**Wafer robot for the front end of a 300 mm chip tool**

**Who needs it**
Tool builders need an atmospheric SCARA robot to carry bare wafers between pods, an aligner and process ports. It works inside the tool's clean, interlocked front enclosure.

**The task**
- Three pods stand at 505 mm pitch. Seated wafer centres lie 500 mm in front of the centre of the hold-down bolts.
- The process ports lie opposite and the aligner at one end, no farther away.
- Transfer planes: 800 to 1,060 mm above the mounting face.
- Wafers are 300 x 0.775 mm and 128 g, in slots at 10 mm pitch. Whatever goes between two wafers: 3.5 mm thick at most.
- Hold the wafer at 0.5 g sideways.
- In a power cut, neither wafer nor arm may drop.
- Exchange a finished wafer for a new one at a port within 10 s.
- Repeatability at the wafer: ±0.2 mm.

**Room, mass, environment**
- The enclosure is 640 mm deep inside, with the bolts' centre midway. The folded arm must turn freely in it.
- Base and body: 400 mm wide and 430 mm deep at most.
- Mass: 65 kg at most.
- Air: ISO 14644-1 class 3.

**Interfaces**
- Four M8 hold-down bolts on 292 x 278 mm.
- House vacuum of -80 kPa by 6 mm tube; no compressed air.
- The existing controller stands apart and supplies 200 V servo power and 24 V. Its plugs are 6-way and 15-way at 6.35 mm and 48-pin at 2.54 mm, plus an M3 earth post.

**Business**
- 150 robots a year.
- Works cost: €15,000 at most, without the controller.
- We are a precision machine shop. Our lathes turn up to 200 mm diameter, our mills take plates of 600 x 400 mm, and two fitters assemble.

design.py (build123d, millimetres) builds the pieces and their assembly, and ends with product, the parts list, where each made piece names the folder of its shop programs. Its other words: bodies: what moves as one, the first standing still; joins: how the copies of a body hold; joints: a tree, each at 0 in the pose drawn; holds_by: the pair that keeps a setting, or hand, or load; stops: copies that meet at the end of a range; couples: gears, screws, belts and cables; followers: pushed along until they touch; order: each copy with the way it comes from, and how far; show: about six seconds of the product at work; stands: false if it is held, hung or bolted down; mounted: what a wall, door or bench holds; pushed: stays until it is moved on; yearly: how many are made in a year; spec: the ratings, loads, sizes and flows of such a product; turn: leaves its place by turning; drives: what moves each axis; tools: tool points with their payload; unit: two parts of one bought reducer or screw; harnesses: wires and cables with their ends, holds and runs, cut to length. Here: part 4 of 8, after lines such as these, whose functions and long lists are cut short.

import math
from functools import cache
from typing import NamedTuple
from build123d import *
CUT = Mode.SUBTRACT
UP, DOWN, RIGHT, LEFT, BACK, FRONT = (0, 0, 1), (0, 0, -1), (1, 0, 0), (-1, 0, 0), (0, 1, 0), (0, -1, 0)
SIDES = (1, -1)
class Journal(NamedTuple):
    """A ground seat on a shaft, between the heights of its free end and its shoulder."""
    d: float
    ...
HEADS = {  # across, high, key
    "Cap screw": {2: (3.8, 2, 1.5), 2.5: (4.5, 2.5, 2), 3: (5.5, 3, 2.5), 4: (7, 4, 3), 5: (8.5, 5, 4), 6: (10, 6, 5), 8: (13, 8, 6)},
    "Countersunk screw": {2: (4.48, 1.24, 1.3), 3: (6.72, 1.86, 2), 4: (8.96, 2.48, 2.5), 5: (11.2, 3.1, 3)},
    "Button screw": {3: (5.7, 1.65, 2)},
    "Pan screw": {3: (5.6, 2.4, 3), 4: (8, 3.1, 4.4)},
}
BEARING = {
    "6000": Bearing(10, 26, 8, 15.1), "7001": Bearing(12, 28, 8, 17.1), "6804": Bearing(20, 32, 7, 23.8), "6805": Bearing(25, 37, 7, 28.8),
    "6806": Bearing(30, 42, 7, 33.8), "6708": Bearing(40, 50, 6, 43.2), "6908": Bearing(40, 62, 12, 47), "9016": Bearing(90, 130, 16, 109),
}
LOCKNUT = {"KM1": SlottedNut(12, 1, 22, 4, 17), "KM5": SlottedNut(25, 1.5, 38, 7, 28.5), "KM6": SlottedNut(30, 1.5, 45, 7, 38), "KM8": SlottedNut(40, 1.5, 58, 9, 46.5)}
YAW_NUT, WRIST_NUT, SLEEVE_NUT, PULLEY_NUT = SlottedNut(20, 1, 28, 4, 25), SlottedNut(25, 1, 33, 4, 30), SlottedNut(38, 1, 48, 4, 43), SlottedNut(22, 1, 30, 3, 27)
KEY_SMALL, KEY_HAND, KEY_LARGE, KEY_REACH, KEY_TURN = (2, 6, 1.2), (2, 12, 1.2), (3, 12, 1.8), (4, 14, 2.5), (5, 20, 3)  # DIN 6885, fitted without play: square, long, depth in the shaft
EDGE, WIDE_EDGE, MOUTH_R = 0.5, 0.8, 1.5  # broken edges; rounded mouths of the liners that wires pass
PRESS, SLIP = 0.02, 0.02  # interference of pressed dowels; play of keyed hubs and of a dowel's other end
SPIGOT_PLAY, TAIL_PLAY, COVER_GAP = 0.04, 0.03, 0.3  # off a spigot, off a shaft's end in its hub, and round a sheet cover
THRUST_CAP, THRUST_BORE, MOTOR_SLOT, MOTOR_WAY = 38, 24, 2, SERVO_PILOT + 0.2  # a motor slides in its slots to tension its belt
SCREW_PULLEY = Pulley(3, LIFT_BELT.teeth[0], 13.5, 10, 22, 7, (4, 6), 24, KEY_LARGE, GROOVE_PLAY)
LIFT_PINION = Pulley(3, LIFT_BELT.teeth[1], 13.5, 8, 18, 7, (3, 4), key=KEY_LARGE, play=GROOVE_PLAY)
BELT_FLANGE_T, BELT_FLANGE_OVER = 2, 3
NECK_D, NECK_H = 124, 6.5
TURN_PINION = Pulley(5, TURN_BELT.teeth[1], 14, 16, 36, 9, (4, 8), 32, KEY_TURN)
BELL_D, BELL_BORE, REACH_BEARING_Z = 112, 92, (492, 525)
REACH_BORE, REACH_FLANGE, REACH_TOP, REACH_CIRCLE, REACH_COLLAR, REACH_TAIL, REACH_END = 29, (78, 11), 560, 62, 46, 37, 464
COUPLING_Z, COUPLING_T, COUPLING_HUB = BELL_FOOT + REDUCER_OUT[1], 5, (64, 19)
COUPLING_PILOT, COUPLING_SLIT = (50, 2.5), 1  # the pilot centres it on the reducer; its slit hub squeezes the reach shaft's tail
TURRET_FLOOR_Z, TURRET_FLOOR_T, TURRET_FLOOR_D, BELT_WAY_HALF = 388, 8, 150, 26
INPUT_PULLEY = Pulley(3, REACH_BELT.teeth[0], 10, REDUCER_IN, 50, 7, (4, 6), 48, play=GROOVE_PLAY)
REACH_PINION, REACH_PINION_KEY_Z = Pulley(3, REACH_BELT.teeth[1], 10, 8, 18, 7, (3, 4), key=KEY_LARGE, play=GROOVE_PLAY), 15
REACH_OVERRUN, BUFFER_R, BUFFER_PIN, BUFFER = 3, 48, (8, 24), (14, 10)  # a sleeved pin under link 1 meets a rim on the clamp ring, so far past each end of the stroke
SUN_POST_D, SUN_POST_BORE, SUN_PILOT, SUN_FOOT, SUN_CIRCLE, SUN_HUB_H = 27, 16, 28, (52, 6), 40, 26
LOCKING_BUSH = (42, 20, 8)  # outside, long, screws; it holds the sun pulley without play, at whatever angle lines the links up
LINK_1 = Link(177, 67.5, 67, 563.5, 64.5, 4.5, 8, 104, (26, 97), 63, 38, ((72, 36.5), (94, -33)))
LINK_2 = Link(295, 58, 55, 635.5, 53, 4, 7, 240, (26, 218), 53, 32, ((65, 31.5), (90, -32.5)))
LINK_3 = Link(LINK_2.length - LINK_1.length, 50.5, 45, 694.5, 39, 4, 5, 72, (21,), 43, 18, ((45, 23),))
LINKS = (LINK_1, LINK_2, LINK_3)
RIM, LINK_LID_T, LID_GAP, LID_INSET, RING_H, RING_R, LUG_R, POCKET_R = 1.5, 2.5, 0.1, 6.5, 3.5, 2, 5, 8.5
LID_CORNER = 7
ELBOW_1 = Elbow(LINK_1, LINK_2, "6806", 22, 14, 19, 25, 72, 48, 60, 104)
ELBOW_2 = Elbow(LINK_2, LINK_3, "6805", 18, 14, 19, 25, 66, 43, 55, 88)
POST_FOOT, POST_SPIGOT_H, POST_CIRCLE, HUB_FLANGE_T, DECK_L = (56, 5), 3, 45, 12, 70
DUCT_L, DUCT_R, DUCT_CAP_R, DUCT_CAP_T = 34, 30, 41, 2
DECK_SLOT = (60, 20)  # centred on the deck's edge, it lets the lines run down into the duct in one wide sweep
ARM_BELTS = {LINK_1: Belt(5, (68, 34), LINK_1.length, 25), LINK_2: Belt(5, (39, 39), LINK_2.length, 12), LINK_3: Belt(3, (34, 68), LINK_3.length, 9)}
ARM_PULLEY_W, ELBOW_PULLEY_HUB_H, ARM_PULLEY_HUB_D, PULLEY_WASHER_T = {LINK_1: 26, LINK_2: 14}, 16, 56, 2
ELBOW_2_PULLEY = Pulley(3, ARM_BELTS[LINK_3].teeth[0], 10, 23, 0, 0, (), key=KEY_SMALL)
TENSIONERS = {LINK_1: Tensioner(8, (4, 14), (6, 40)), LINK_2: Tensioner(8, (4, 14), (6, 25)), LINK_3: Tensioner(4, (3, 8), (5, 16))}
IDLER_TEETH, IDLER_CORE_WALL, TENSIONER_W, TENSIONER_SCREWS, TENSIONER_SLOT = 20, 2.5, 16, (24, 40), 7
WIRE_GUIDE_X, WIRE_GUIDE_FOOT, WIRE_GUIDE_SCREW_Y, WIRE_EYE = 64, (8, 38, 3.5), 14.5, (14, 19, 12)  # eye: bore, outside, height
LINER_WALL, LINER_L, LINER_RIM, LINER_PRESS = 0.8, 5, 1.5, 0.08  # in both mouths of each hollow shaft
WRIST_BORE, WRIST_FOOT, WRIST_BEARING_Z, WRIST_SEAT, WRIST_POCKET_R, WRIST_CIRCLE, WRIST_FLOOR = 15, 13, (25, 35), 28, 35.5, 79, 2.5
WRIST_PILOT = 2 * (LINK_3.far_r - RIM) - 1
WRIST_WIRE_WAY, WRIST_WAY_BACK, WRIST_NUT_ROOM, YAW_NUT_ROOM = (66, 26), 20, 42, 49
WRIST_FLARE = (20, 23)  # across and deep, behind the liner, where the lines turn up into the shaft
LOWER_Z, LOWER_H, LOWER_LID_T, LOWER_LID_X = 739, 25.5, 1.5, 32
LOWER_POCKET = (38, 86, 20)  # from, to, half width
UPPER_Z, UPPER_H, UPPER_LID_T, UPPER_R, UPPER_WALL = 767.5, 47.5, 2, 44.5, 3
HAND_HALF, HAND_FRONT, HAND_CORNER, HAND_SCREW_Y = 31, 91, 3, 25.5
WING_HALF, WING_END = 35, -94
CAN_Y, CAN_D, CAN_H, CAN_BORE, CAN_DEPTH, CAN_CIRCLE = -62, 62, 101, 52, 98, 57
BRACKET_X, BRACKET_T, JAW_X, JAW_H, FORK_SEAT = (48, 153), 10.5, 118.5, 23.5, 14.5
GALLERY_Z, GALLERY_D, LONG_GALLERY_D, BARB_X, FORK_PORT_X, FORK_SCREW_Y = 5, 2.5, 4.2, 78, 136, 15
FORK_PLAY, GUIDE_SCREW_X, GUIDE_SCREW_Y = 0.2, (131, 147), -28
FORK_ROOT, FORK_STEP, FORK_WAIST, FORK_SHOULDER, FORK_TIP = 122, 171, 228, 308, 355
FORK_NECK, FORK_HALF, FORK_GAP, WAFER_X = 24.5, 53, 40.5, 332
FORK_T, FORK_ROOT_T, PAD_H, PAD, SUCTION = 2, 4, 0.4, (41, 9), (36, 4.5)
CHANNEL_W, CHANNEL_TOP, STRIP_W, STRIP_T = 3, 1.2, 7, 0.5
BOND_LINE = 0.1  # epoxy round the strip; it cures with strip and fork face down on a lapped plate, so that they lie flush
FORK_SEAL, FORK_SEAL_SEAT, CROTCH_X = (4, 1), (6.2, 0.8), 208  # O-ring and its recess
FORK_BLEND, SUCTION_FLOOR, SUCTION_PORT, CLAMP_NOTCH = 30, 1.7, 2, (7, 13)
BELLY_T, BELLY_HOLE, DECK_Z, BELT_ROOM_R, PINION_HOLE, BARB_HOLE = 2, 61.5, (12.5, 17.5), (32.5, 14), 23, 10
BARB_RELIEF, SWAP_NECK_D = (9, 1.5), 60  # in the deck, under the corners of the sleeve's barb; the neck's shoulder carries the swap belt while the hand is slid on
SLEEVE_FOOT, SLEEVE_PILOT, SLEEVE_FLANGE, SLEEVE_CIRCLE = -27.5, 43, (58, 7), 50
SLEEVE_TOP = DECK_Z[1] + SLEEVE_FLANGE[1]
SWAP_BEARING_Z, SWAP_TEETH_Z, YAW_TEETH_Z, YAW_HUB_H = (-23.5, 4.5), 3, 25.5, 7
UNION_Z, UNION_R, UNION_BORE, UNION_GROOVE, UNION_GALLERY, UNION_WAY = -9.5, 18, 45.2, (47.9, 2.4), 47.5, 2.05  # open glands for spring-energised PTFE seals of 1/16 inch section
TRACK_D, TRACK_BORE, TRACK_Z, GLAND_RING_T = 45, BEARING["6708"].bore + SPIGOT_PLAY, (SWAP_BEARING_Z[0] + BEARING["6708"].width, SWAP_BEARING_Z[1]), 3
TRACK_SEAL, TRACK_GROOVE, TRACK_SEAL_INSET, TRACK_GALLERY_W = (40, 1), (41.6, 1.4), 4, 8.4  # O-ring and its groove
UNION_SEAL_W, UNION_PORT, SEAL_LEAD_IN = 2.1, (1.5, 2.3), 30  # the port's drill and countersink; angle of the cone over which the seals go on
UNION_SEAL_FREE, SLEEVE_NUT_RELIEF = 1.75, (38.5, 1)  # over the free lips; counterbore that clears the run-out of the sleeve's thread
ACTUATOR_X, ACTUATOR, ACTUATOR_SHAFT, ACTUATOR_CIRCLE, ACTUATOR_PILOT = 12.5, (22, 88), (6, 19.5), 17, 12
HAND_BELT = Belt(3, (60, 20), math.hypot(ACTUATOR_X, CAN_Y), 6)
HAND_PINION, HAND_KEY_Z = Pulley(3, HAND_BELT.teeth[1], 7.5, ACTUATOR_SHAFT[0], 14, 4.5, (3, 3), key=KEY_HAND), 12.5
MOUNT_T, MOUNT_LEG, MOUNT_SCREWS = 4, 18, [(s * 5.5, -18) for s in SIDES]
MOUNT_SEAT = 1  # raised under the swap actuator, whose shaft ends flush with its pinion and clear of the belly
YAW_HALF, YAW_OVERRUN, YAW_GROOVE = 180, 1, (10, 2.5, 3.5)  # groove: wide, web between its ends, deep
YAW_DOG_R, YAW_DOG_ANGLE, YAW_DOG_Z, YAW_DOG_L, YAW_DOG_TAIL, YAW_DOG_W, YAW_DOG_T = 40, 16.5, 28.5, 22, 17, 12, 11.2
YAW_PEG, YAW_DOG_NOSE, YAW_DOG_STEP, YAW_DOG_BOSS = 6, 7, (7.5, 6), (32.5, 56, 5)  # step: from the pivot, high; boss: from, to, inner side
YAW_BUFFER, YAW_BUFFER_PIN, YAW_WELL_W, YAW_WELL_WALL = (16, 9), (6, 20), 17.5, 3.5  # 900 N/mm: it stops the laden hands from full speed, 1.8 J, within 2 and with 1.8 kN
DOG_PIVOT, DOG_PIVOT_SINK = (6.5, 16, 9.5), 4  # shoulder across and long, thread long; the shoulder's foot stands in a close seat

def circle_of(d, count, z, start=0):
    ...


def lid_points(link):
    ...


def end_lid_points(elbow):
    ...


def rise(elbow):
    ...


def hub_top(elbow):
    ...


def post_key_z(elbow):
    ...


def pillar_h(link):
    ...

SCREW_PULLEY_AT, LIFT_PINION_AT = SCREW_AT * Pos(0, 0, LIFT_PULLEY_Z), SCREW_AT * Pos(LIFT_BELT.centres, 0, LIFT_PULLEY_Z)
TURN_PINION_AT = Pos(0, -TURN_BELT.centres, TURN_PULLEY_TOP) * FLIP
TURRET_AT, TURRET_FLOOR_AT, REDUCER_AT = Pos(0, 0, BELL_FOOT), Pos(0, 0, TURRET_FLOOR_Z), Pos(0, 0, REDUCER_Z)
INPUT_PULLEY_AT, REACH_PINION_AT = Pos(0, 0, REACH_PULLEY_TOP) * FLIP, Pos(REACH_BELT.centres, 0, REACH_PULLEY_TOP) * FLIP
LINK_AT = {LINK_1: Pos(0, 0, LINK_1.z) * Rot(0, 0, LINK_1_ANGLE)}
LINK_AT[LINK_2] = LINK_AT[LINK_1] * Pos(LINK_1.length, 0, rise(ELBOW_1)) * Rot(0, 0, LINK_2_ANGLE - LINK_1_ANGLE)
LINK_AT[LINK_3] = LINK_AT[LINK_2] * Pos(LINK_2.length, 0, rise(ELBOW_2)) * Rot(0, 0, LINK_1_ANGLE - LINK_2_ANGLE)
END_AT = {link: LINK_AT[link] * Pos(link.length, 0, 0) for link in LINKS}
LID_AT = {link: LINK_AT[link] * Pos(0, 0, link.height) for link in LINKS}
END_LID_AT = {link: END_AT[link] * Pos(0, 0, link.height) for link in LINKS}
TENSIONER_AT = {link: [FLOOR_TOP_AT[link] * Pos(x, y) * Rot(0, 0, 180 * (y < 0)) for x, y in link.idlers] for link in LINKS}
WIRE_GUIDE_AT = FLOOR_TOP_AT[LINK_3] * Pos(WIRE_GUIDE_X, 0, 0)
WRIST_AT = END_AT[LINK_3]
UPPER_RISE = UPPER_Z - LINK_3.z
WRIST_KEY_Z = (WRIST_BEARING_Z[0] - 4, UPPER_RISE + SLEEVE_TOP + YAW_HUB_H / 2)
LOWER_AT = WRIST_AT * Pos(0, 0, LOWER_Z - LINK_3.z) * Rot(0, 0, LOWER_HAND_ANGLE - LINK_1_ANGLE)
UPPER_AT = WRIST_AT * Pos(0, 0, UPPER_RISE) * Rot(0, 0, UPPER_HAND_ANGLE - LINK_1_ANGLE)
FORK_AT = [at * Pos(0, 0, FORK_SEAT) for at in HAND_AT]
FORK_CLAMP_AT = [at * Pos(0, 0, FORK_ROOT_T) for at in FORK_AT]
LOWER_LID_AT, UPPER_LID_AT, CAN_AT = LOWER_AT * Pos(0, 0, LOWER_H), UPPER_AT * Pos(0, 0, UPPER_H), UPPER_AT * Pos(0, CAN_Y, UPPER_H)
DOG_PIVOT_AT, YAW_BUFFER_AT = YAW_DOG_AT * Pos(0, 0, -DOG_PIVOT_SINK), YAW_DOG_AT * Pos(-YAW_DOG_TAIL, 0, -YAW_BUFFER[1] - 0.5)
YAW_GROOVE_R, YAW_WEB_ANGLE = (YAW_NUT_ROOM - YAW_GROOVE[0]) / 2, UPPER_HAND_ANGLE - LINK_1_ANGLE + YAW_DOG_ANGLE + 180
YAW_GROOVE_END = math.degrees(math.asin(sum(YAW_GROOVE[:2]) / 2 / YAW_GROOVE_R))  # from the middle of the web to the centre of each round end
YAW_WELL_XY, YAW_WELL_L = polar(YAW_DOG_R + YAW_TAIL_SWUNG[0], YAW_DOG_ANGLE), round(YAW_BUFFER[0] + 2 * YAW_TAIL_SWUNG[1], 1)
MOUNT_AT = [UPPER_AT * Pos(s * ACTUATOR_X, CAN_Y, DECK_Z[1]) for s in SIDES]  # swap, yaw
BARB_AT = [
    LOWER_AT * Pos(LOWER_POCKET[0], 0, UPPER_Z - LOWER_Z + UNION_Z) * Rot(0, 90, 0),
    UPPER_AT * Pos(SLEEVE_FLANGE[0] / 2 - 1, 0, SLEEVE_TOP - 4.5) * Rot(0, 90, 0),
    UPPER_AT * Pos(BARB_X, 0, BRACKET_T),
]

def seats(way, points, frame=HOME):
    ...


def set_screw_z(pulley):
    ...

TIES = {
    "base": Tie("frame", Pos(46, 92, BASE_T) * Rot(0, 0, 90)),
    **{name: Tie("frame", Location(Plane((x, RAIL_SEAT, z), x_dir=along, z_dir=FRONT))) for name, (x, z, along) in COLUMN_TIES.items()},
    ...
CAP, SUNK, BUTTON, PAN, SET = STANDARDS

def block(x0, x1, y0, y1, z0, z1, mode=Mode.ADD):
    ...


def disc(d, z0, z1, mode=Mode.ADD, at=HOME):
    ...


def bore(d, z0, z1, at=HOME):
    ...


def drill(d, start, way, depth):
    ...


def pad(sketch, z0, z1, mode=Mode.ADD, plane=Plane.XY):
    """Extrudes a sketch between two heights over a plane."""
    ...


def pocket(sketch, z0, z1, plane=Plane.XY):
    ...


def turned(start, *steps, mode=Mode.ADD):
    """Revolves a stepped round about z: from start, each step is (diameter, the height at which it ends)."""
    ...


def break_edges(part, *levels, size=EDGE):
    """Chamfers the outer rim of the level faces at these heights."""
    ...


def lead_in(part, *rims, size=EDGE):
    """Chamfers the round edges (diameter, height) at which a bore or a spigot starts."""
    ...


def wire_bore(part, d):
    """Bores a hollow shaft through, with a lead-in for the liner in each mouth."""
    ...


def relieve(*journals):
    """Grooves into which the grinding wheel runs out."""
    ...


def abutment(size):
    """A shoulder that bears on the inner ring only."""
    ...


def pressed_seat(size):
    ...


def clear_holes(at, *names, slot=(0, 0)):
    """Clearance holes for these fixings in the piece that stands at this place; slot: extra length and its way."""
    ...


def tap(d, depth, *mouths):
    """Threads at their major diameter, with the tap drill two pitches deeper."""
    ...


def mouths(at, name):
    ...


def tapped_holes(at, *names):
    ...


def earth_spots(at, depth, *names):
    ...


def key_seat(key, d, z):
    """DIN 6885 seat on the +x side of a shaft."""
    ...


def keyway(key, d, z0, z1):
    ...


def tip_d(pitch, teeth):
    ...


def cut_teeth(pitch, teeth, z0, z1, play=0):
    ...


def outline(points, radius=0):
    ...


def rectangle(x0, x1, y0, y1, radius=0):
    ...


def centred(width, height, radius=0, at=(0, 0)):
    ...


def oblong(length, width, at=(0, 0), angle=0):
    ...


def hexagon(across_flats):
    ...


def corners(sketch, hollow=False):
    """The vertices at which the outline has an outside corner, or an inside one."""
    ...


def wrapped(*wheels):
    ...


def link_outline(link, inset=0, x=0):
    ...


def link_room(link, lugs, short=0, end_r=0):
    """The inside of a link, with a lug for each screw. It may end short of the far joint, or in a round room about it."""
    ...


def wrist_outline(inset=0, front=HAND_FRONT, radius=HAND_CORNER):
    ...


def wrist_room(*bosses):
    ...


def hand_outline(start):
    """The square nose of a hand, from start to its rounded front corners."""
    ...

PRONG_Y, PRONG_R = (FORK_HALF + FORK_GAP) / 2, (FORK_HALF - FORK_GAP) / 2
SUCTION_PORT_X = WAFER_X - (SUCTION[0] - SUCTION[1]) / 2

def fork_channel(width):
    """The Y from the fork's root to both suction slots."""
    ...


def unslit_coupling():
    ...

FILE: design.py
def make_reach_coupling():
    """Half of its hub is slit off the flange and split, so that one screw closes it on the shaft; the key only sets the angle."""
    hub_d, top = COUPLING_HUB
    with BuildPart() as part:
        add(unslit_coupling())
        block(-hub_d, 0, -hub_d, hub_d, COUPLING_T, COUPLING_T + COUPLING_SLIT, CUT)
        block(-hub_d, 0, -COUPLING_SLIT / 2, COUPLING_SLIT / 2, COUPLING_T, top, CUT)
    return part.part


SUN_SEAT = LINK_1.z + LINK_1.floor - TURRET_FLOOR_Z
SUN_TOP = SUN_SEAT + SUN_HUB_H + 4
SUN_JOURNAL = Journal(BEARING["6805"].bore, SUN_TOP - EDGE, SUN_SEAT - BEARING["6805"].width)


def make_sun_post():
    """Rises from the turret's floor through reducer and reach shaft, holds the first belt's pulley and carries the wires."""
    with BuildPart() as part:
        turned(-SUN_FOOT[1], (SUN_FOOT[0], 0), (SUN_PILOT - SPIGOT_PLAY, TURRET_FLOOR_T), (SUN_POST_D, SUN_JOURNAL.shoulder), (SUN_JOURNAL.d, SUN_TOP))
        break_edges(part, -SUN_FOOT[1], SUN_TOP)
        wire_bore(part, SUN_POST_BORE)
        relieve(SUN_JOURNAL)
        clear_holes(TURRET_FLOOR_AT, "sun post")
    return part.part


def belt_flange_d(p):
    return round(tip_d(p.pitch, p.teeth) + BELT_FLANGE_OVER)


def belt_flange(p, at, name):
    with BuildPart() as part:
        disc(belt_flange_d(p), -BELT_FLANGE_T, 0)
        Hole(p.bore / 2 + 0.15)
        clear_holes(at, name)
    return part.part


def make_lift_belt_flange():
    return belt_flange(SCREW_PULLEY, SCREW_PULLEY_AT, "lift belt flange")

def make_turn_belt_flange():
    return belt_flange(TURN_PINION, TURN_PINION_AT, "turn belt flange")


def make_reach_belt_flange():
    return belt_flange(INPUT_PULLEY, INPUT_PULLEY_AT, "reach belt flange")


def flanged_pulley(p):
    tip, top = tip_d(p.pitch, p.teeth), p.width + 1 + p.hub_h
    with BuildPart() as part:
        turned(0, (tip, p.width), (belt_flange_d(p), p.width + 1))
        if p.flange_circle:
            tap(3, 5, *seats(DOWN, circle_of(p.flange_circle, 3, 0, 60)))
        if p.hub_h:
            disc(p.hub_d, p.width + 1, top)
        Hole(p.bore / 2)
        cut_teeth(p.pitch, p.teeth, 0, p.width, p.play)
        if p.set_screw:
            drill(p.set_screw[0], (0, 0, set_screw_z(p)), RIGHT, tip)
        if p.key:
            keyway(p.key, p.bore, 0, top)
    return part.part


def make_screw_pulley():
    return flanged_pulley(SCREW_PULLEY)


def make_lift_pinion():
    return flanged_pulley(LIFT_PINION)


def make_turn_pinion():
    return flanged_pulley(TURN_PINION)


def make_input_pulley():
    return flanged_pulley(INPUT_PULLEY)


def make_reach_pinion():
    return flanged_pulley(REACH_PINION)


def make_elbow_2_pulley():
    return flanged_pulley(ELBOW_2_PULLEY)


@cache
def make_hand_pinion():
    return flanged_pulley(HAND_PINION)


# Arm


def link_tub(link, elbow=None):
    """A link's shell with the recess for its lids; under an elbow the floor rises over a wire duct."""
    n = LINKS.index(link) + 1
    lugs = lid_points(link) + ([(link.length + x, y) for x, y in end_lid_points(elbow)] if elbow else [])
    with BuildPart() as part:
        pad(link_outline(link), 0, link.height)
        break_edges(part, 0, link.height)
        pocket(link_outline(link, RIM), link.height - LINK_LID_T, link.height)
        if elbow:
            duct = link.length - DUCT_L / 2, 0
            pocket(link_room(link, lugs), elbow.deck, link.height)
            pocket(link_room(link, lugs, short=DECK_L), link.floor, elbow.deck)
            pocket(oblong(DUCT_L + 2 * DUCT_R, 2 * DUCT_R, duct), 0, elbow.duct_top)
            pocket(oblong(DUCT_L + 2 * DUCT_CAP_R, 2 * DUCT_CAP_R, duct), 0, DUCT_CAP_T)
            pocket(oblong(*DECK_SLOT, (link.length - DECK_L, 0)), link.floor, elbow.deck)
            bore(BEARING[elbow.bearing].bore, 0, elbow.deck, Pos(link.length, 0))
            clear_holes(LINK_AT[link], f"post {n}")
            tapped_holes(LINK_AT[link], f"duct cap {n}", f"end lid {n}")
        else:
            pocket(link_room(link, lugs, short=12, end_r=WRIST_POCKET_R), link.floor, link.height)
        tapped_holes(LINK_AT[link], f"lid {n}")
        tap(TENSIONERS[link].screw[0], link.floor, *mouths(LINK_AT[link], f"tensioner {n}"))
    return part.part


def make_link_1():
    with BuildPart() as part:
        add(link_tub(LINK_1, ELBOW_1))
        disc(NECK_D, -NECK_H, 0)
        turned(-NECK_H, (REACH_FLANGE[0], REACH_TOP - LINK_1.z), (pressed_seat("6805"), LINK_1.floor), mode=CUT)  # the sun post's shoulder sets its bearing's depth
        lead_in(part, (REACH_FLANGE[0], -NECK_H), (pressed_seat("6805"), LINK_1.floor))
        bore(BUFFER_PIN[0] - PRESS, -NECK_H, LINK_1.floor, Pos(BUFFER_R, 0))
        clear_holes(LINK_AT[LINK_1], "link 1")
    return part.part


def make_link_2():
    with BuildPart() as part:
        add(link_tub(LINK_2, ELBOW_2))
        bore(ELBOW_1.spigot_d, 0, LINK_2.floor)
        lead_in(part, (ELBOW_1.spigot_d, 0))
        clear_holes(LINK_AT[LINK_2], "link 2")
        tapped_holes(LINK_AT[LINK_2], "link 2 tie", "forearm tie", "hose union")
    return part.part


def service_lid_outline(link, gap, x=0):
    with BuildSketch() as sketch:
        add(link_outline(link, RIM + gap, x))
        add(rectangle(x - link.near_r, x + link.seam - gap, -link.near_r, link.near_r), mode=Mode.INTERSECT)
        fillet(sketch.vertices().group_by(Axis.X)[-1], LID_CORNER - gap)
    return sketch.sketch


def end_lid_outline(link, gap):
    """The far end of a link's top, about the far joint; two horns fill the service lid's corners."""
    with BuildSketch() as sketch:
        add(link_outline(link, RIM + gap, -link.length))
        add(rectangle(link.seam - LID_CORNER / 2 - link.length, link.near_r, -link.near_r, link.near_r), mode=Mode.INTERSECT)
        add(service_lid_outline(link, -gap, -link.length), mode=CUT)
    return sketch.sketch


def make_link_3():
    wrist = Pos(LINK_3.length, 0)
    with BuildPart() as part:
        add(link_tub(LINK_3))
        bore(ELBOW_2.spigot_d, 0, LINK_3.floor)
        lead_in(part, (ELBOW_2.spigot_d, 0))
        bore(WRIST_PILOT, WRIST_SEAT, LINK_3.height, wrist)
        pocket(oblong(*WRIST_WIRE_WAY, (LINK_3.length - WRIST_WAY_BACK, 0)), WRIST_FLOOR, LINK_3.floor)  # wires pass under the wrist pulley
        clear_holes(LINK_AT[LINK_3], "link 3", "wrist bearing lid")
        tapped_holes(LINK_AT[LINK_3], "wire guide")
    return part.part


def service_lid(link):
    with BuildPart() as part:
        pad(service_lid_outline(link, LID_GAP), -LINK_LID_T, 0)
        clear_holes(LID_AT[link], f"lid {LINKS.index(link) + 1}")
    return part.part


def make_link_1_lid():
    return service_lid(LINK_1)


def make_link_2_lid():
    return service_lid(LINK_2)


def make_link_3_lid():
    return service_lid(LINK_3)


def end_lid(link):
    with BuildPart() as part:
        pad(end_lid_outline(link, LID_GAP), -LINK_LID_T, 0)
        disc(2 * link.ring_r, 0, RING_H)
        fillet(part.edges().group_by(Axis.Z)[-1], RING_R)
    return part.part


def elbow_lid(elbow, n):
    with BuildPart() as part:
        add(end_lid(elbow.link))
        Hole(elbow.flange_d / 2 + 0.5)
        clear_holes(END_LID_AT[elbow.link], f"end lid {n}")
    return part.part


def make_elbow_1_lid():
    return elbow_lid(ELBOW_1, 1)


def make_elbow_2_lid():
    return elbow_lid(ELBOW_2, 2)


def make_wrist_bearing_lid():
    seat, width = pressed_seat("6805"), BEARING["6805"].width
    low, high, foot = (z - LINK_3.height for z in (*WRIST_BEARING_Z, WRIST_SEAT))
    with BuildPart() as part:
        add(end_lid(LINK_3))
        turned(low, (round(seat + 8), foot), (WRIST_PILOT - SPIGOT_PLAY, -LINK_LID_T))
        turned(low, (seat, low + width), (round(seat - 3), high), (seat, RING_H), mode=CUT)
        lead_in(part, (seat, low), (seat, RING_H), (WRIST_PILOT - SPIGOT_PLAY, foot))
        tapped_holes(END_LID_AT[LINK_3], "wrist bearing lid")
    return part.part


@cache
def make_duct_cap():
    with BuildPart() as part:
        pad(oblong(DUCT_L + 2 * DUCT_CAP_R - 2 * COVER_GAP, 2 * DUCT_CAP_R - 2 * COVER_GAP, (-DUCT_L / 2, 0)), 0, DUCT_CAP_T)
        clear_holes(END_AT[LINK_1], "duct cap 1")
    return part.part


POST_1_THREAD = (hub_top(ELBOW_1) + ELBOW_PULLEY_HUB_H - 1, hub_top(ELBOW_1) + ELBOW_PULLEY_HUB_H + LOCKNUT["KM6"].high + 1)
POST_2_THREAD = (hub_top(ELBOW_2) - 1, hub_top(ELBOW_2) + LOCKNUT["KM5"].high)
POST_1_JOURNAL = Journal(BEARING[ELBOW_1.bearing].bore, POST_1_THREAD[0], ELBOW_1.hub_foot)
POST_2_JOURNAL = Journal(BEARING[ELBOW_2.bearing].bore, POST_2_THREAD[0], ELBOW_2.hub_foot)
POST_2_PULLEY = (POST_2_THREAD[1], POST_2_THREAD[1] + ELBOW_2_PULLEY.width + 1)
POST_2_TOP_THREAD, POST_2_KEY_Z = (POST_2_PULLEY[1] - 0.5, POST_2_PULLEY[1] + PULLEY_NUT.high), sum(POST_2_PULLEY) / 2 - 1


def elbow_post(elbow, n, seat, top):
    foot = elbow.deck - POST_SPIGOT_H
    with BuildPart() as part:
        turned(foot, (seat.d - SPIGOT_PLAY, elbow.deck), (POST_FOOT[0], elbow.deck + POST_FOOT[1]), (abutment(elbow.bearing), seat.shoulder), (seat.d, top))
        break_edges(part, foot, top)
        relieve(seat)
        tap(4, POST_FOOT[1], *mouths(END_AT[elbow.link], f"post {n}"))
    return part.part


def make_elbow_1_post():
    with BuildPart() as part:
        add(elbow_post(ELBOW_1, 1, POST_1_JOURNAL, POST_1_THREAD[1]))
        wire_bore(part, ELBOW_1.bore)
        key_seat(KEY_LARGE, POST_1_JOURNAL.d, post_key_z(ELBOW_1))
    return part.part


def make_elbow_2_post():
    """The lower nut preloads the bearings; the upper one clamps the keyed pulley that sets the hands' heading."""
    with BuildPart() as part:
        add(elbow_post(ELBOW_2, 2, POST_2_JOURNAL, POST_2_PULLEY[0]))
        turned(POST_2_PULLEY[0], (ELBOW_2_PULLEY.bore - TAIL_PLAY, POST_2_TOP_THREAD[0] - 1.5 * PULLEY_NUT.pitch), (PULLEY_NUT.d, POST_2_TOP_THREAD[1]))
        wire_bore(part, ELBOW_2.bore)
        key_seat(KEY_SMALL, ELBOW_2_PULLEY.bore, POST_2_KEY_Z)
    return part.part


def elbow_hub(elbow, n):
    """Turns on the post, carries the next link and is the driven pulley of the belt below. Its origin is that of the next link."""
    seat, width = pressed_seat(elbow.bearing), BEARING[elbow.bearing].width
    belt, foot, top = ARM_BELTS[elbow.link], elbow.hub_foot - rise(elbow), elbow.upper.floor
    tip, teeth_top = tip_d(belt.pitch, belt.teeth[1]), foot + ARM_PULLEY_W[elbow.link]
    with BuildPart() as part:
        turned(foot, (tip, teeth_top), (round(tip + BELT_FLANGE_OVER), -HUB_FLANGE_T), (elbow.flange_d, 0), (elbow.spigot_d - SPIGOT_PLAY, top))
        break_edges(part, top)
        turned(foot, (seat, foot + width), (round(seat - 3), top - width), (seat, top), mode=CUT)
        lead_in(part, (seat, foot), (seat, top))
        tapped_holes(LINK_AT[elbow.upper], f"link {n + 1}")
        cut_teeth(belt.pitch, belt.teeth[1], foot, teeth_top)
    return part.part


def make_elbow_1_hub():
    return elbow_hub(ELBOW_1, 1)


def make_elbow_2_hub():
    return elbow_hub(ELBOW_2, 2)


def bearing_spacer(size, length):
    """Bears on an inner ring only; between two of them, its length sets the pair's preload, and is lapped to suit at assembly."""
    with BuildPart() as part:
        disc(abutment(size), 0, length)
        Hole(BEARING[size].bore / 2 + 0.05)
    return part.part


def make_reach_spacer():
    return bearing_spacer("6908", REACH_BEARING_Z[1] - REACH_BEARING_Z[0] - BEARING["6908"].width)


def make_elbow_1_spacer():
    return bearing_spacer("6806", hub_top(ELBOW_1) - ELBOW_1.hub_foot - 2 * BEARING["6806"].width)


def make_elbow_2_spacer():
    return bearing_spacer("6805", hub_top(ELBOW_2) - ELBOW_2.hub_foot - 2 * BEARING["6805"].width)


def make_wrist_spacer():
    return bearing_spacer("6805", WRIST_BEARING_Z[1] - WRIST_BEARING_Z[0] - BEARING["6805"].width)


def make_yaw_spacer():
    return bearing_spacer("6804", SLEEVE_TOP - SLEEVE_FOOT - 2 * BEARING["6804"].width)


def make_sun_washer():
    return bearing_spacer("6805", PULLEY_WASHER_T)


def make_elbow_washer():
    return bearing_spacer("6806", PULLEY_WASHER_T)


def teeth_span(link):
    """The heights over a link's floor between which its pulleys have their teeth."""
    return [link.belt_z - link.floor - s * ARM_PULLEY_W[link] / 2 for s in SIDES]


def dished_pulley(link, *bores):
    """Stands still inside a link's near end; it is dished, so that the wires leave the post below its rim."""
    belt, (foot, top) = ARM_BELTS[link], teeth_span(link)
    tip = tip_d(belt.pitch, belt.teeth[0])
    with BuildPart() as part:
        turned(PULLEY_WASHER_T, (ARM_PULLEY_HUB_D, foot - 4), (round(tip + 4), foot), (tip, top))
        turned(0, *bores, (round(tip - 9), top), mode=CUT)
        cut_teeth(belt.pitch, belt.teeth[0], foot, top)
    return part.part


def make_sun_pulley():
    return dished_pulley(LINK_1, (SUN_JOURNAL.d + SLIP, SUN_HUB_H - LOCKING_BUSH[1] - 1), (LOCKING_BUSH[0], SUN_HUB_H))


def make_elbow_1_pulley():
    with BuildPart() as part:
        add(dished_pulley(LINK_2, (POST_1_JOURNAL.d + SLIP, ELBOW_PULLEY_HUB_H), (LOCKNUT["KM6"].outside + 4, teeth_span(LINK_2)[0])))
        keyway(KEY_LARGE, POST_1_JOURNAL.d, 0, ELBOW_PULLEY_HUB_H)
    return part.part


@cache
def tensioner(link):
    """Slides across the link in two slots. Its toothed idler runs inside the belt, so that the steel cords are never bent backwards."""
    n, at, foot_t, tail = LINKS.index(link) + 1, TENSIONER_AT[link][0], TENSIONERS[link].foot_t, TENSIONER_SCREWS[1] + 2
    with BuildPart() as part:
        pad(oblong(tail + TENSIONER_W, TENSIONER_W, (0, -tail / 2), 90), 0, foot_t)
        disc(TENSIONER_W - 2, foot_t, pillar_h(link))
        clear_holes(at, f"tensioner {n}", slot=(TENSIONER_SLOT, BACK))
        tap(TENSIONERS[link].axle[0], pillar_h(link), Pos(0, 0, pillar_h(link)))
    return part.part


def make_tensioner_1():
    return tensioner(LINK_1)


def make_tensioner_2():
    return tensioner(LINK_2)


def make_tensioner_3():
    return tensioner(LINK_3)


@cache
def liner(d):
    """A rounded, slippery mouth for a bore of this size, round which the lines roll as they twist; the shaft's end is z = 0."""
    with BuildPart() as part:
        turned(-LINER_L, (d + LINER_PRESS, 0), (d + 2 * LINER_RIM, LINER_WALL))
        Hole(d / 2 - LINER_WALL)
        fillet(part.edges().filter_by(GeomType.CIRCLE).group_by(Axis.Z)[-1].sort_by(SortBy.RADIUS)[0], MOUTH_R)
    return part.part


def make_sun_liner():
    return liner(SUN_POST_BORE)


def make_elbow_1_liner():
    return liner(ELBOW_1.bore)


def make_elbow_2_liner():
    return liner(ELBOW_2.bore)


def make_wrist_foot_liner():
    return liner(WRIST_FLARE[0])


def make_wrist_top_liner():
    return liner(WRIST_BORE)


def make_wire_guide():
    """An eye that keeps the lines between the strands of the third belt and lets them twist."""
    eye, outside, height = WIRE_EYE
    thick, wide, foot = WIRE_GUIDE_FOOT
    with BuildPart() as part:
        with BuildSketch(Plane.YZ) as profile:
            Rectangle(wide, foot, align=(Align.CENTER, Align.MIN))
            Rectangle(outside, height, align=(Align.CENTER, Align.MIN))
            fillet([v for v in profile.vertices() if math.isclose(v.Y, foot) and abs(v.X) < wide / 2 - 1], 1.5)
            with Locations((0, height)):
                Circle(outside / 2)
                Circle(eye / 2, mode=CUT)
        extrude(amount=thick / 2, both=True)
        chamfer([e for e in part.edges().filter_by(GeomType.CIRCLE) if math.isclose(e.radius, eye / 2)], 1)
        clear_holes(WIRE_GUIDE_AT, "wire guide")
    return part.part


# Wrist and hands

WRIST_LOW_THREAD = (WRIST_FOOT, WRIST_FOOT + WRIST_NUT.high + 0.5)
WRIST_TOP_THREAD = (UPPER_RISE + SLEEVE_TOP + YAW_HUB_H - 0.4, UPPER_RISE + SLEEVE_TOP + YAW_HUB_H + YAW_NUT.high)
SLEEVE_THREAD = (SLEEVE_FOOT, SWAP_BEARING_Z[0] - 0.3)
SLEEVE_CONE_Z, SLEEVE_CONE = SLEEVE_THREAD[1] + SLEEVE_NUT.pitch / 2, round((BEARING["6708"].bore - SLEEVE_NUT.d) / 2 / math.tan(math.radians(SEAL_LEAD_IN)), 1)
WRIST_JOURNAL = Journal(BEARING["6805"].bore, WRIST_LOW_THREAD[1], WRIST_BEARING_Z[1] + BEARING["6805"].width)
YAW_JOURNAL = Journal(BEARING["6804"].bore, WRIST_TOP_THREAD[0], UPPER_RISE + SLEEVE_FOOT)
SLEEVE_JOURNAL = Journal(BEARING["6708"].bore, SLEEVE_CONE_Z + SLEEVE_CONE, SWAP_BEARING_Z[1] + BEARING["6708"].width)
TRACK_L, TRACK_CONE = TRACK_Z[1] - TRACK_Z[0], round((TRACK_D - abutment("6708")) / 2 / math.tan(math.radians(SEAL_LEAD_IN)), 1)
TRACK_GROOVES = [(TRACK_SEAL_INSET, TRACK_GROOVE[1]), (TRACK_L / 2, TRACK_GALLERY_W), (TRACK_L - TRACK_SEAL_INSET, TRACK_GROOVE[1])]  # middle, wide
TRACK_PORTS = (UNION_Z - TRACK_Z[0], TRACK_Z[1] - UNION_Z)  # it goes on either way up
SMALL_KEYS = [(WRIST_AT, WRIST_JOURNAL.d, WRIST_KEY_Z[0]), (WRIST_AT, YAW_JOURNAL.d, WRIST_KEY_Z[1]), (END_AT[LINK_2], ELBOW_2_PULLEY.bore, POST_2_KEY_Z)]


def make_wrist_shaft():
    """The third belt keeps its heading while the arm reaches; both hands turn on it."""
    low, high = WRIST_JOURNAL, YAW_JOURNAL
    with BuildPart() as part:
        turned(WRIST_FOOT, (low.d, low.shoulder), (abutment("6805"), high.shoulder - 1), (abutment("6804"), high.shoulder), (high.d, WRIST_TOP_THREAD[1]))
        break_edges(part, WRIST_FOOT, WRIST_TOP_THREAD[1])
        bore(WRIST_FLARE[0], WRIST_FOOT, WRIST_FOOT + LINER_L + EDGE)
        with Locations((0, 0, WRIST_FOOT + LINER_L + EDGE)):
            Cone(WRIST_FLARE[0] / 2, WRIST_BORE / 2, WRIST_FLARE[1], align=(Align.CENTER, Align.CENTER, Align.MIN), mode=CUT)
        wire_bore(part, WRIST_BORE)
        relieve(low, high)
        for seat, z in zip((low, high), WRIST_KEY_Z):
            key_seat(KEY_SMALL, seat.d, z)
    return part.part


def make_wrist_pulley():
    belt, top = ARM_BELTS[LINK_3], WRIST_BEARING_Z[0] - WRIST_FOOT
    tip, width = tip_d(belt.pitch, belt.teeth[1]), ELBOW_2_PULLEY.width
    with BuildPart() as part:
        turned(0, (tip, width), (round(tip + BELT_FLANGE_OVER), width + 1), (abutment("6805"), top))
        turned(0, (WRIST_NUT_ROOM, WRIST_NUT.high), (WRIST_JOURNAL.d + SLIP, top), mode=CUT)
        keyway(KEY_SMALL, WRIST_JOURNAL.d, 0, top)
        cut_teeth(belt.pitch, belt.teeth[1], 0, width)
    return part.part


def make_yaw_pulley():
    wheel, foot = (HAND_BELT.pitch, HAND_BELT.teeth[0]), YAW_TEETH_Z - SLEEVE_TOP
    top = foot + HAND_PINION.width
    with BuildPart() as part:
        turned(0, (abutment("6804"), foot), (tip_d(*wheel), top), (round(tip_d(*wheel) + BELT_FLANGE_OVER), top + 1))
        turned(0, (YAW_JOURNAL.d + SLIP, YAW_HUB_H), (YAW_NUT_ROOM, top + 1), mode=CUT)
        keyway(KEY_SMALL, YAW_JOURNAL.d, 0, YAW_HUB_H)
        with BuildSketch(Plane.XY.offset(YAW_HUB_H)):
            with BuildLine(mode=Mode.PRIVATE):
                middle = CenterArc((0, 0), YAW_GROOVE_R, YAW_WEB_ANGLE + YAW_GROOVE_END, 360 - 2 * YAW_GROOVE_END)
            SlotArc(middle, YAW_GROOVE[0])
        extrude(amount=YAW_GROOVE[2], dir=DOWN, mode=CUT)
        cut_teeth(*wheel, foot, top)
    return part.part


def make_yaw_dog():
    """Reaches over the yaw pulley's rim; it keeps the hands from being wound past the twist that their lines bear."""
    with BuildPart() as part:
        pad(oblong(YAW_DOG_TAIL + YAW_DOG_W, YAW_DOG_W, (-YAW_DOG_TAIL / 2, 0)), 0, YAW_DOG_T)
        pad(wrapped((0, 0, YAW_DOG_W / 2), (YAW_DOG_L, 0, YAW_DOG_NOSE / 2)), 0, YAW_DOG_T)
        block(YAW_DOG_STEP[0], 2 * YAW_DOG_L, -YAW_DOG_W, YAW_DOG_W, 0, YAW_DOG_STEP[1], CUT)
        disc(YAW_PEG, 0, YAW_DOG_STEP[1], at=Pos(YAW_DOG_L, 0))
        Hole(DOG_PIVOT[0] / 2)
        with Locations((-YAW_DOG_TAIL, 0)):
            Hole((YAW_BUFFER_PIN[0] - PRESS) / 2)
    return part.part


def slotted_nut(d, _, outside, high, nose):
    with BuildPart() as part:
        turned(0, (nose, 0.8), (outside, high))
        Hole(d / 2)
        with BuildSketch(), PolarLocations(outside / 2, 4, 45):
            RectangleRounded(4, 4, 1.2)
        extrude(amount=high, mode=CUT)
    return part.part


def make_wrist_nut():
    return slotted_nut(*WRIST_NUT)


def make_yaw_nut():
    return slotted_nut(*YAW_NUT)


def make_pulley_nut():
    return slotted_nut(*PULLEY_NUT)


def make_sleeve_nut():
    with BuildPart() as part:
        add(slotted_nut(*SLEEVE_NUT))
        bore(SLEEVE_NUT_RELIEF[0], 0, SLEEVE_NUT_RELIEF[1])
    return part.part


def make_wrist_sleeve():
    """The upper hand's hub. The lower hand turns on its outside, and gets its vacuum through the wall; the track's O-rings pass clear of the thread."""
    seat, width = pressed_seat("6804"), BEARING["6804"].width
    with BuildPart() as part:
        turned(SLEEVE_FOOT, (SLEEVE_NUT.d, SLEEVE_JOURNAL.start), (SLEEVE_JOURNAL.d, SLEEVE_JOURNAL.shoulder), (SLEEVE_PILOT - SPIGOT_PLAY, DECK_Z[1]), (SLEEVE_FLANGE[0], SLEEVE_TOP))
        with Locations((0, 0, SLEEVE_CONE_Z)):
            Cone(SLEEVE_NUT.d / 2, SLEEVE_JOURNAL.d / 2, SLEEVE_CONE, align=(Align.CENTER, Align.CENTER, Align.MIN))
        break_edges(part, SLEEVE_FOOT)
        relieve(SLEEVE_JOURNAL)
        turned(SLEEVE_FOOT, (seat, SLEEVE_FOOT + width), (round(seat - 4), SLEEVE_TOP - width), (seat, SLEEVE_TOP), mode=CUT)
        lead_in(part, (seat, SLEEVE_FOOT), (seat, SLEEVE_TOP))
        port = UPPER_AT.inverse() * BARB_AT[1]
        block(port.position.X, SLEEVE_FLANGE[0], -10, 10, DECK_Z[1], SLEEVE_TOP, CUT)
        drill(UNION_WAY, (UNION_R, 0, SLEEVE_TOP), DOWN, SLEEVE_TOP - UNION_Z + 1)
        with Locations(Plane((SLEEVE_JOURNAL.d / 2, 0, UNION_Z), z_dir=RIGHT)):
            CounterSinkHole(UNION_PORT[0] / 2, UNION_PORT[1] / 2, SLEEVE_JOURNAL.d / 2 - UNION_R, 90)
        drill(GALLERY_D, port.position, LEFT, port.position.X - UNION_R)
        tap(3, 4, port)
        bore(2.5, SLEEVE_TOP - 3, SLEEVE_TOP, Pos(UNION_R, 0))
        clear_holes(UPPER_AT, "sleeve")
    return part.part


def make_seal_track():
    """The hardened sleeve on which the rotary seals run. The nut clamps it between the swap bearings' inner rings, and its length, lapped to suit, sets their preload."""
    inner, end, outer = TRACK_BORE / 2, abutment("6708") / 2, TRACK_D / 2
    with BuildPart() as part:
        revolve(Plane.XZ.location * outline([(inner, 0), (end, 0), (outer, TRACK_CONE), (outer, TRACK_L - TRACK_CONE), (end, TRACK_L), (inner, TRACK_L)]), Axis.Z)
        for z, wide in TRACK_GROOVES:
            bore(TRACK_GROOVE[0], z - wide / 2, z + wide / 2)
        for z in TRACK_PORTS:
            drill(UNION_PORT[0], (0, 0, z), RIGHT, outer)
    return part.part


@cache
def make_gland_ring():
    """Shuts a rotary seal's gland; the bearing's outer ring holds it on its shoulder."""
    outside = BEARING["6708"].outside
    with BuildPart() as part:
        disc(outside - SPIGOT_PLAY, 0, GLAND_RING_T)
        turned(0, (UNION_BORE, GLAND_RING_T - 1.2), (outside - 3, GLAND_RING_T), mode=CUT)
    return part.part


def make_wrist_housing():
    top = UPPER_H - UPPER_LID_T
    with BuildPart() as part:
        pad(wrist_outline(), 0, top)
        block(BRACKET_X[0], HAND_FRONT, -HAND_HALF, HAND_HALF, 0, BRACKET_T, CUT)
        x, y, z = (UPPER_AT.inverse() * TIES["wrist"].at).position
        tie_boss, dog_boss = rectangle(x - 6, x + 6, -HAND_HALF, y + 7, 2), rectangle(*YAW_DOG_BOSS, UPPER_R, 2)
        well, well_boss = (oblong(YAW_WELL_L + 2 * wall, YAW_WELL_W + 2 * wall, YAW_WELL_XY, YAW_DOG_ANGLE + 90) for wall in (0, YAW_WELL_WALL))
        pocket(wrist_room(), YAW_DOG_Z, top)
        pocket(wrist_room(dog_boss, well_boss), z, YAW_DOG_Z)
        pocket(wrist_room(dog_boss, well_boss, tie_boss), DECK_Z[1], z)
        pocket(well, DECK_Z[1], YAW_DOG_Z)
        bore(DOG_PIVOT[0], 0, DOG_PIVOT_SINK, UPPER_AT.inverse() * DOG_PIVOT_AT)
        tap(5, DOG_PIVOT[2] + 1.5, UPPER_AT.inverse() * DOG_PIVOT_AT)
        bore(BARB_RELIEF[0], DECK_Z[1] - BARB_RELIEF[1], DECK_Z[1], Pos(SLEEVE_FLANGE[0] / 2, 0))
        pocket(belly_outline(0), 0, BELLY_T)
        pocket(wrapped((0, 0, BELT_ROOM_R[0]), (ACTUATOR_X, CAN_Y, BELT_ROOM_R[1])), 0, DECK_Z[0])  # the swap belt's chamber
        bore(SLEEVE_PILOT, *DECK_Z)
        bore(PINION_HOLE, *DECK_Z, Pos(ACTUATOR_X, CAN_Y))
        bore(BARB_HOLE, 0, DECK_Z[1], Pos(BARB_X, 0))
        tapped_holes(UPPER_AT, "sleeve", "belly", "belly cap", "swap mount", "yaw mount", "upper lid", "upper bracket", "wrist tie")
        earth_spots(UPPER_AT, DECK_Z[1] - BRACKET_T, "wrist earth")
    return part.part


def belly_outline(gap):
    with BuildSketch() as sketch:
        Circle(UPPER_R - RIM - gap)
        add(rectangle(RIM + gap - WING_HALF, WING_HALF - RIM - gap, WING_END + RIM + gap, 0))
        fillet(corners(sketch), 4)
    return sketch.sketch


def belly_half(side, screws):
    """The swap belt's cover parts across the lower hand's neck, so that either half comes off sideways with the hand in place."""
    with BuildPart() as part:
        pad(belly_outline(COVER_GAP), 0, BELLY_T)
        Hole(BELLY_HOLE / 2)
        block(-UPPER_R, UPPER_R, side * LID_GAP, side * WING_END, 0, BELLY_T, CUT)
        clear_holes(UPPER_AT, screws)
    return part.part


def make_wrist_belly():
    return belly_half(-1, "belly")


def make_belly_cap():
    return belly_half(1, "belly cap")


def make_wrist_lid():
    with BuildPart() as part:
        pad(wrist_outline(), -UPPER_LID_T, 0)
        break_edges(part, 0)
        bore(CAN_BORE - 1, -UPPER_LID_T, 0, Pos(0, CAN_Y))
        clear_holes(UPPER_LID_AT, "upper lid", "can")
    return part.part


def make_motor_can():
    with BuildPart() as part:
        disc(CAN_D, 0, CAN_H)
        break_edges(part, CAN_H, size=WIDE_EDGE)
        bore(CAN_BORE, 0, CAN_DEPTH)
        tapped_holes(CAN_AT, "can")
    return part.part

def actuator_mount(name, at, leg, seat=0):
    """Slides in two slots to tension its belt."""
    half, tail = ACTUATOR[0] / 2 + 1, MOUNT_SCREWS[0][1] - 4.5
    with BuildPart() as part:
        pad(rectangle(-half, half, tail, half, 4), leg, leg + MOUNT_T)
        if leg:
            pad(rectangle(-half, half, tail, -half - 1, 4), 0, leg)
        if seat:
            pad(centred(2 * half, 2 * half, 4), leg + MOUNT_T, leg + MOUNT_T + seat)
        bore(ACTUATOR_PILOT, leg, leg + MOUNT_T + seat)
        clear_holes(at, f"{name} actuator")
        clear_holes(at, f"{name} mount", slot=(MOTOR_SLOT, BACK))
    return part.part


def make_swap_mount():
    return actuator_mount("swap", MOUNT_AT[0], 0, MOUNT_SEAT)


def make_yaw_mount():
    return actuator_mount("yaw", MOUNT_AT[1], MOUNT_LEG)


def make_lower_hand():
    """Its neck reaches up into the wrist housing and carries the swap pulley's teeth. Each rotary seal slides straight into its gland through a bearing's seat."""
    seat, width = pressed_seat("6708"), BEARING["6708"].width
    low, high, teeth, union = (z + UPPER_Z - LOWER_Z for z in (*TRACK_Z, SWAP_TEETH_Z, UNION_Z))
    (gland, deep), shoulders = UNION_GROOVE, (low + GLAND_RING_T, high - GLAND_RING_T)
    wheel, top = (HAND_BELT.pitch, HAND_BELT.teeth[0]), high + width
    with BuildPart() as part:
        with BuildSketch():
            Circle(HAND_HALF)
            add(hand_outline(0))
        extrude(amount=LOWER_H)
        turned(LOWER_H, (SWAP_NECK_D, teeth), (tip_d(*wheel), top))
        block(BRACKET_X[0], HAND_FRONT, -HAND_HALF, HAND_HALF, 0, BRACKET_T, CUT)
        block(LOWER_LID_X, HAND_FRONT, -HAND_HALF, HAND_HALF, LOWER_H - LOWER_LID_T, LOWER_H, CUT)
        pocket(rectangle(*LOWER_POCKET[:2], -LOWER_POCKET[2], LOWER_POCKET[2], 5.5), BRACKET_T, LOWER_H)
        turned(0, (seat, shoulders[0]), (gland, shoulders[0] + deep), (UNION_BORE, shoulders[1] - deep), (gland, shoulders[1]), (seat, top), mode=CUT)
        lead_in(part, (seat, 0), (seat, top))
        lead_in(part, *[(gland, z) for z in shoulders], size=0.3)
        bore(UNION_GALLERY, union - deep / 2, union + deep / 2)  # vacuum gallery
        drill(GALLERY_D, (0, 0, union), RIGHT, LOWER_POCKET[0])
        tap(3, 4, LOWER_AT.inverse() * BARB_AT[0])
        tapped_holes(LOWER_AT, "lower lid", "lower bracket", "port plug")
        cut_teeth(*wheel, teeth, top)
    return part.part


def make_lower_hand_lid():
    with BuildPart() as part:
        pad(hand_outline(LOWER_LID_X + 0.2), -LOWER_LID_T, 0)
        clear_holes(LOWER_LID_AT, "lower lid")
    return part.part


@cache
def make_hand_bracket():
    start, end = BRACKET_X
    with BuildPart() as part:
        block(start, end, -HAND_HALF, HAND_HALF, 0, JAW_H)
        fillet(part.edges().filter_by(Axis.Z).group_by(Axis.X)[-1], HAND_CORNER)
        block(start, JAW_X, -HAND_HALF, HAND_HALF, BRACKET_T, JAW_H, CUT)
        pocket(rectangle(FORK_ROOT - FORK_PLAY, 2 * end, -2 * HAND_HALF, FORK_NECK + FORK_PLAY, HAND_CORNER), FORK_SEAT, JAW_H)
        drill(LONG_GALLERY_D, (end, 0, GALLERY_Z), LEFT, end - BARB_X + 2)  # vacuum gallery, plugged in front
        drill(GALLERY_D, (FORK_PORT_X, 0, FORK_SEAT), DOWN, FORK_SEAT - GALLERY_Z)
        bore(FORK_SEAL_SEAT[0], FORK_SEAT - FORK_SEAL_SEAT[1], FORK_SEAT, Pos(FORK_PORT_X, 0))  # O-ring 4 x 1
        tap(3, 4, Pos(BARB_X, 0, BRACKET_T))
        clear_holes(LOWER_AT, "lower bracket")
        tapped_holes(LOWER_AT, "lower fork", "lower plug", "lower guide")
    return part.part


@cache
def make_fork_guide():
    """The second flank of the fork's seat; a fork that is changed finds its place between the two."""
    with BuildPart() as part:
        with BuildSketch() as plan:
            add(rectangle(FORK_ROOT, BRACKET_X[1], -HAND_HALF, -FORK_NECK - FORK_PLAY))
            fillet(plan.vertices().group_by(Axis.X)[-1].sort_by(Axis.Y)[0], HAND_CORNER)
        extrude(amount=JAW_H - FORK_SEAT)
        clear_holes(FORK_AT[0], "lower guide")
    return part.part


@cache
def make_fork_clamp():
    with BuildPart() as part:
        with BuildSketch() as plan:
            add(rectangle(FORK_ROOT, BRACKET_X[1], -FORK_NECK, FORK_NECK))
            add(centred(2 * CLAMP_NOTCH[0], CLAMP_NOTCH[1], HAND_CORNER, (BRACKET_X[1], 0)), mode=CUT)
            fillet(corners(plan), HAND_CORNER)
        extrude(amount=JAW_H - FORK_SEAT - FORK_ROOT_T)
        clear_holes(FORK_CLAMP_AT[0], "lower fork")
    return part.part


@cache
def make_fork():
    """End effector for 300 wafers in a pod of 10 pitch: 2.4 thick over its lapped pads."""
    tip = FORK_TIP - PRONG_R
    with BuildPart() as part:
        with BuildSketch() as plan:
            with BuildLine():
                Polyline((FORK_STEP - 10, 0), (FORK_STEP - 10, FORK_NECK), (FORK_WAIST, FORK_NECK), (FORK_SHOULDER, FORK_HALF), (tip, FORK_HALF))
                ThreePointArc((tip, FORK_HALF), (FORK_TIP, PRONG_Y), (tip, FORK_GAP))
                Line((tip, FORK_GAP), (WAFER_X, FORK_GAP))
                CenterArc((WAFER_X, 0), FORK_GAP, 90, 90)
                mirror(about=Plane.XZ)
            make_face()
            fillet([v for v in plan.vertices() if round(v.X) in (FORK_WAIST, FORK_SHOULDER)], FORK_BLEND)
        extrude(amount=FORK_T, dir=UP)
        pad(rectangle(FORK_ROOT, FORK_STEP, -FORK_NECK, FORK_NECK, HAND_CORNER), 0, FORK_ROOT_T)
        for s in SIDES:
            pad(oblong(*PAD, (WAFER_X, s * PRONG_Y)), FORK_T, FORK_T + PAD_H)
            pocket(oblong(*SUCTION, (WAFER_X, s * PRONG_Y)), SUCTION_FLOOR, FORK_T + PAD_H)
            bore(SUCTION_PORT, 0, FORK_T, Pos(SUCTION_PORT_X, s * PRONG_Y))
        pocket(fork_channel(STRIP_W + 2 * BOND_LINE), 0, STRIP_T + BOND_LINE)
        pocket(fork_channel(CHANNEL_W), 0, CHANNEL_TOP)
        clear_holes(FORK_AT[0], "lower fork")
    return part.part


@cache
def make_channel_strip():
    with BuildPart() as part:
        pad(fork_channel(STRIP_W), 0, STRIP_T)
        bore(GALLERY_D, 0, STRIP_T, Pos(FORK_PORT_X, 0))
    return part.part


# Bought parts


@cache
def make_screw(kind, d, length):
    with BuildPart() as part:
        disc(d, -length, 0)
        break_edges(part, -length, size=d / 10)
        if kind == SET:
            pocket(hexagon(d / 2), -length / 2, 0)
            return part.part
        across, high, key = HEADS[kind][d]
        top = 0 if kind == SUNK else high
        if kind == SUNK:
            Cone(d / 2, across / 2, high, align=(Align.CENTER, Align.CENTER, Align.MAX))
        else:
            disc(across, 0, high)
            fillet(part.edges().group_by(Axis.Z)[-1], {CAP: 0.1, BUTTON: 0.85, PAN: 0.6}[kind] * high)
        if kind == PAN:
            for size in ((key, d / 5), (d / 5, key)):
                pocket(centred(*size), top - 0.6 * high, top)
        else:
            pocket(hexagon(key), top - 0.6 * high, top)
    return part.part


def tube(outside, inside, high):
    with BuildPart() as part:
        disc(outside, 0, high)
        Hole(inside / 2)
    return part.part


@cache
def make_inner_ring(size):
    d, _, width, ring = BEARING[size]
    return tube(ring, d, width)


@cache
def make_outer_ring(size):
    _, outside, width, ring = BEARING[size]
    return tube(outside, ring + 0.1, width)
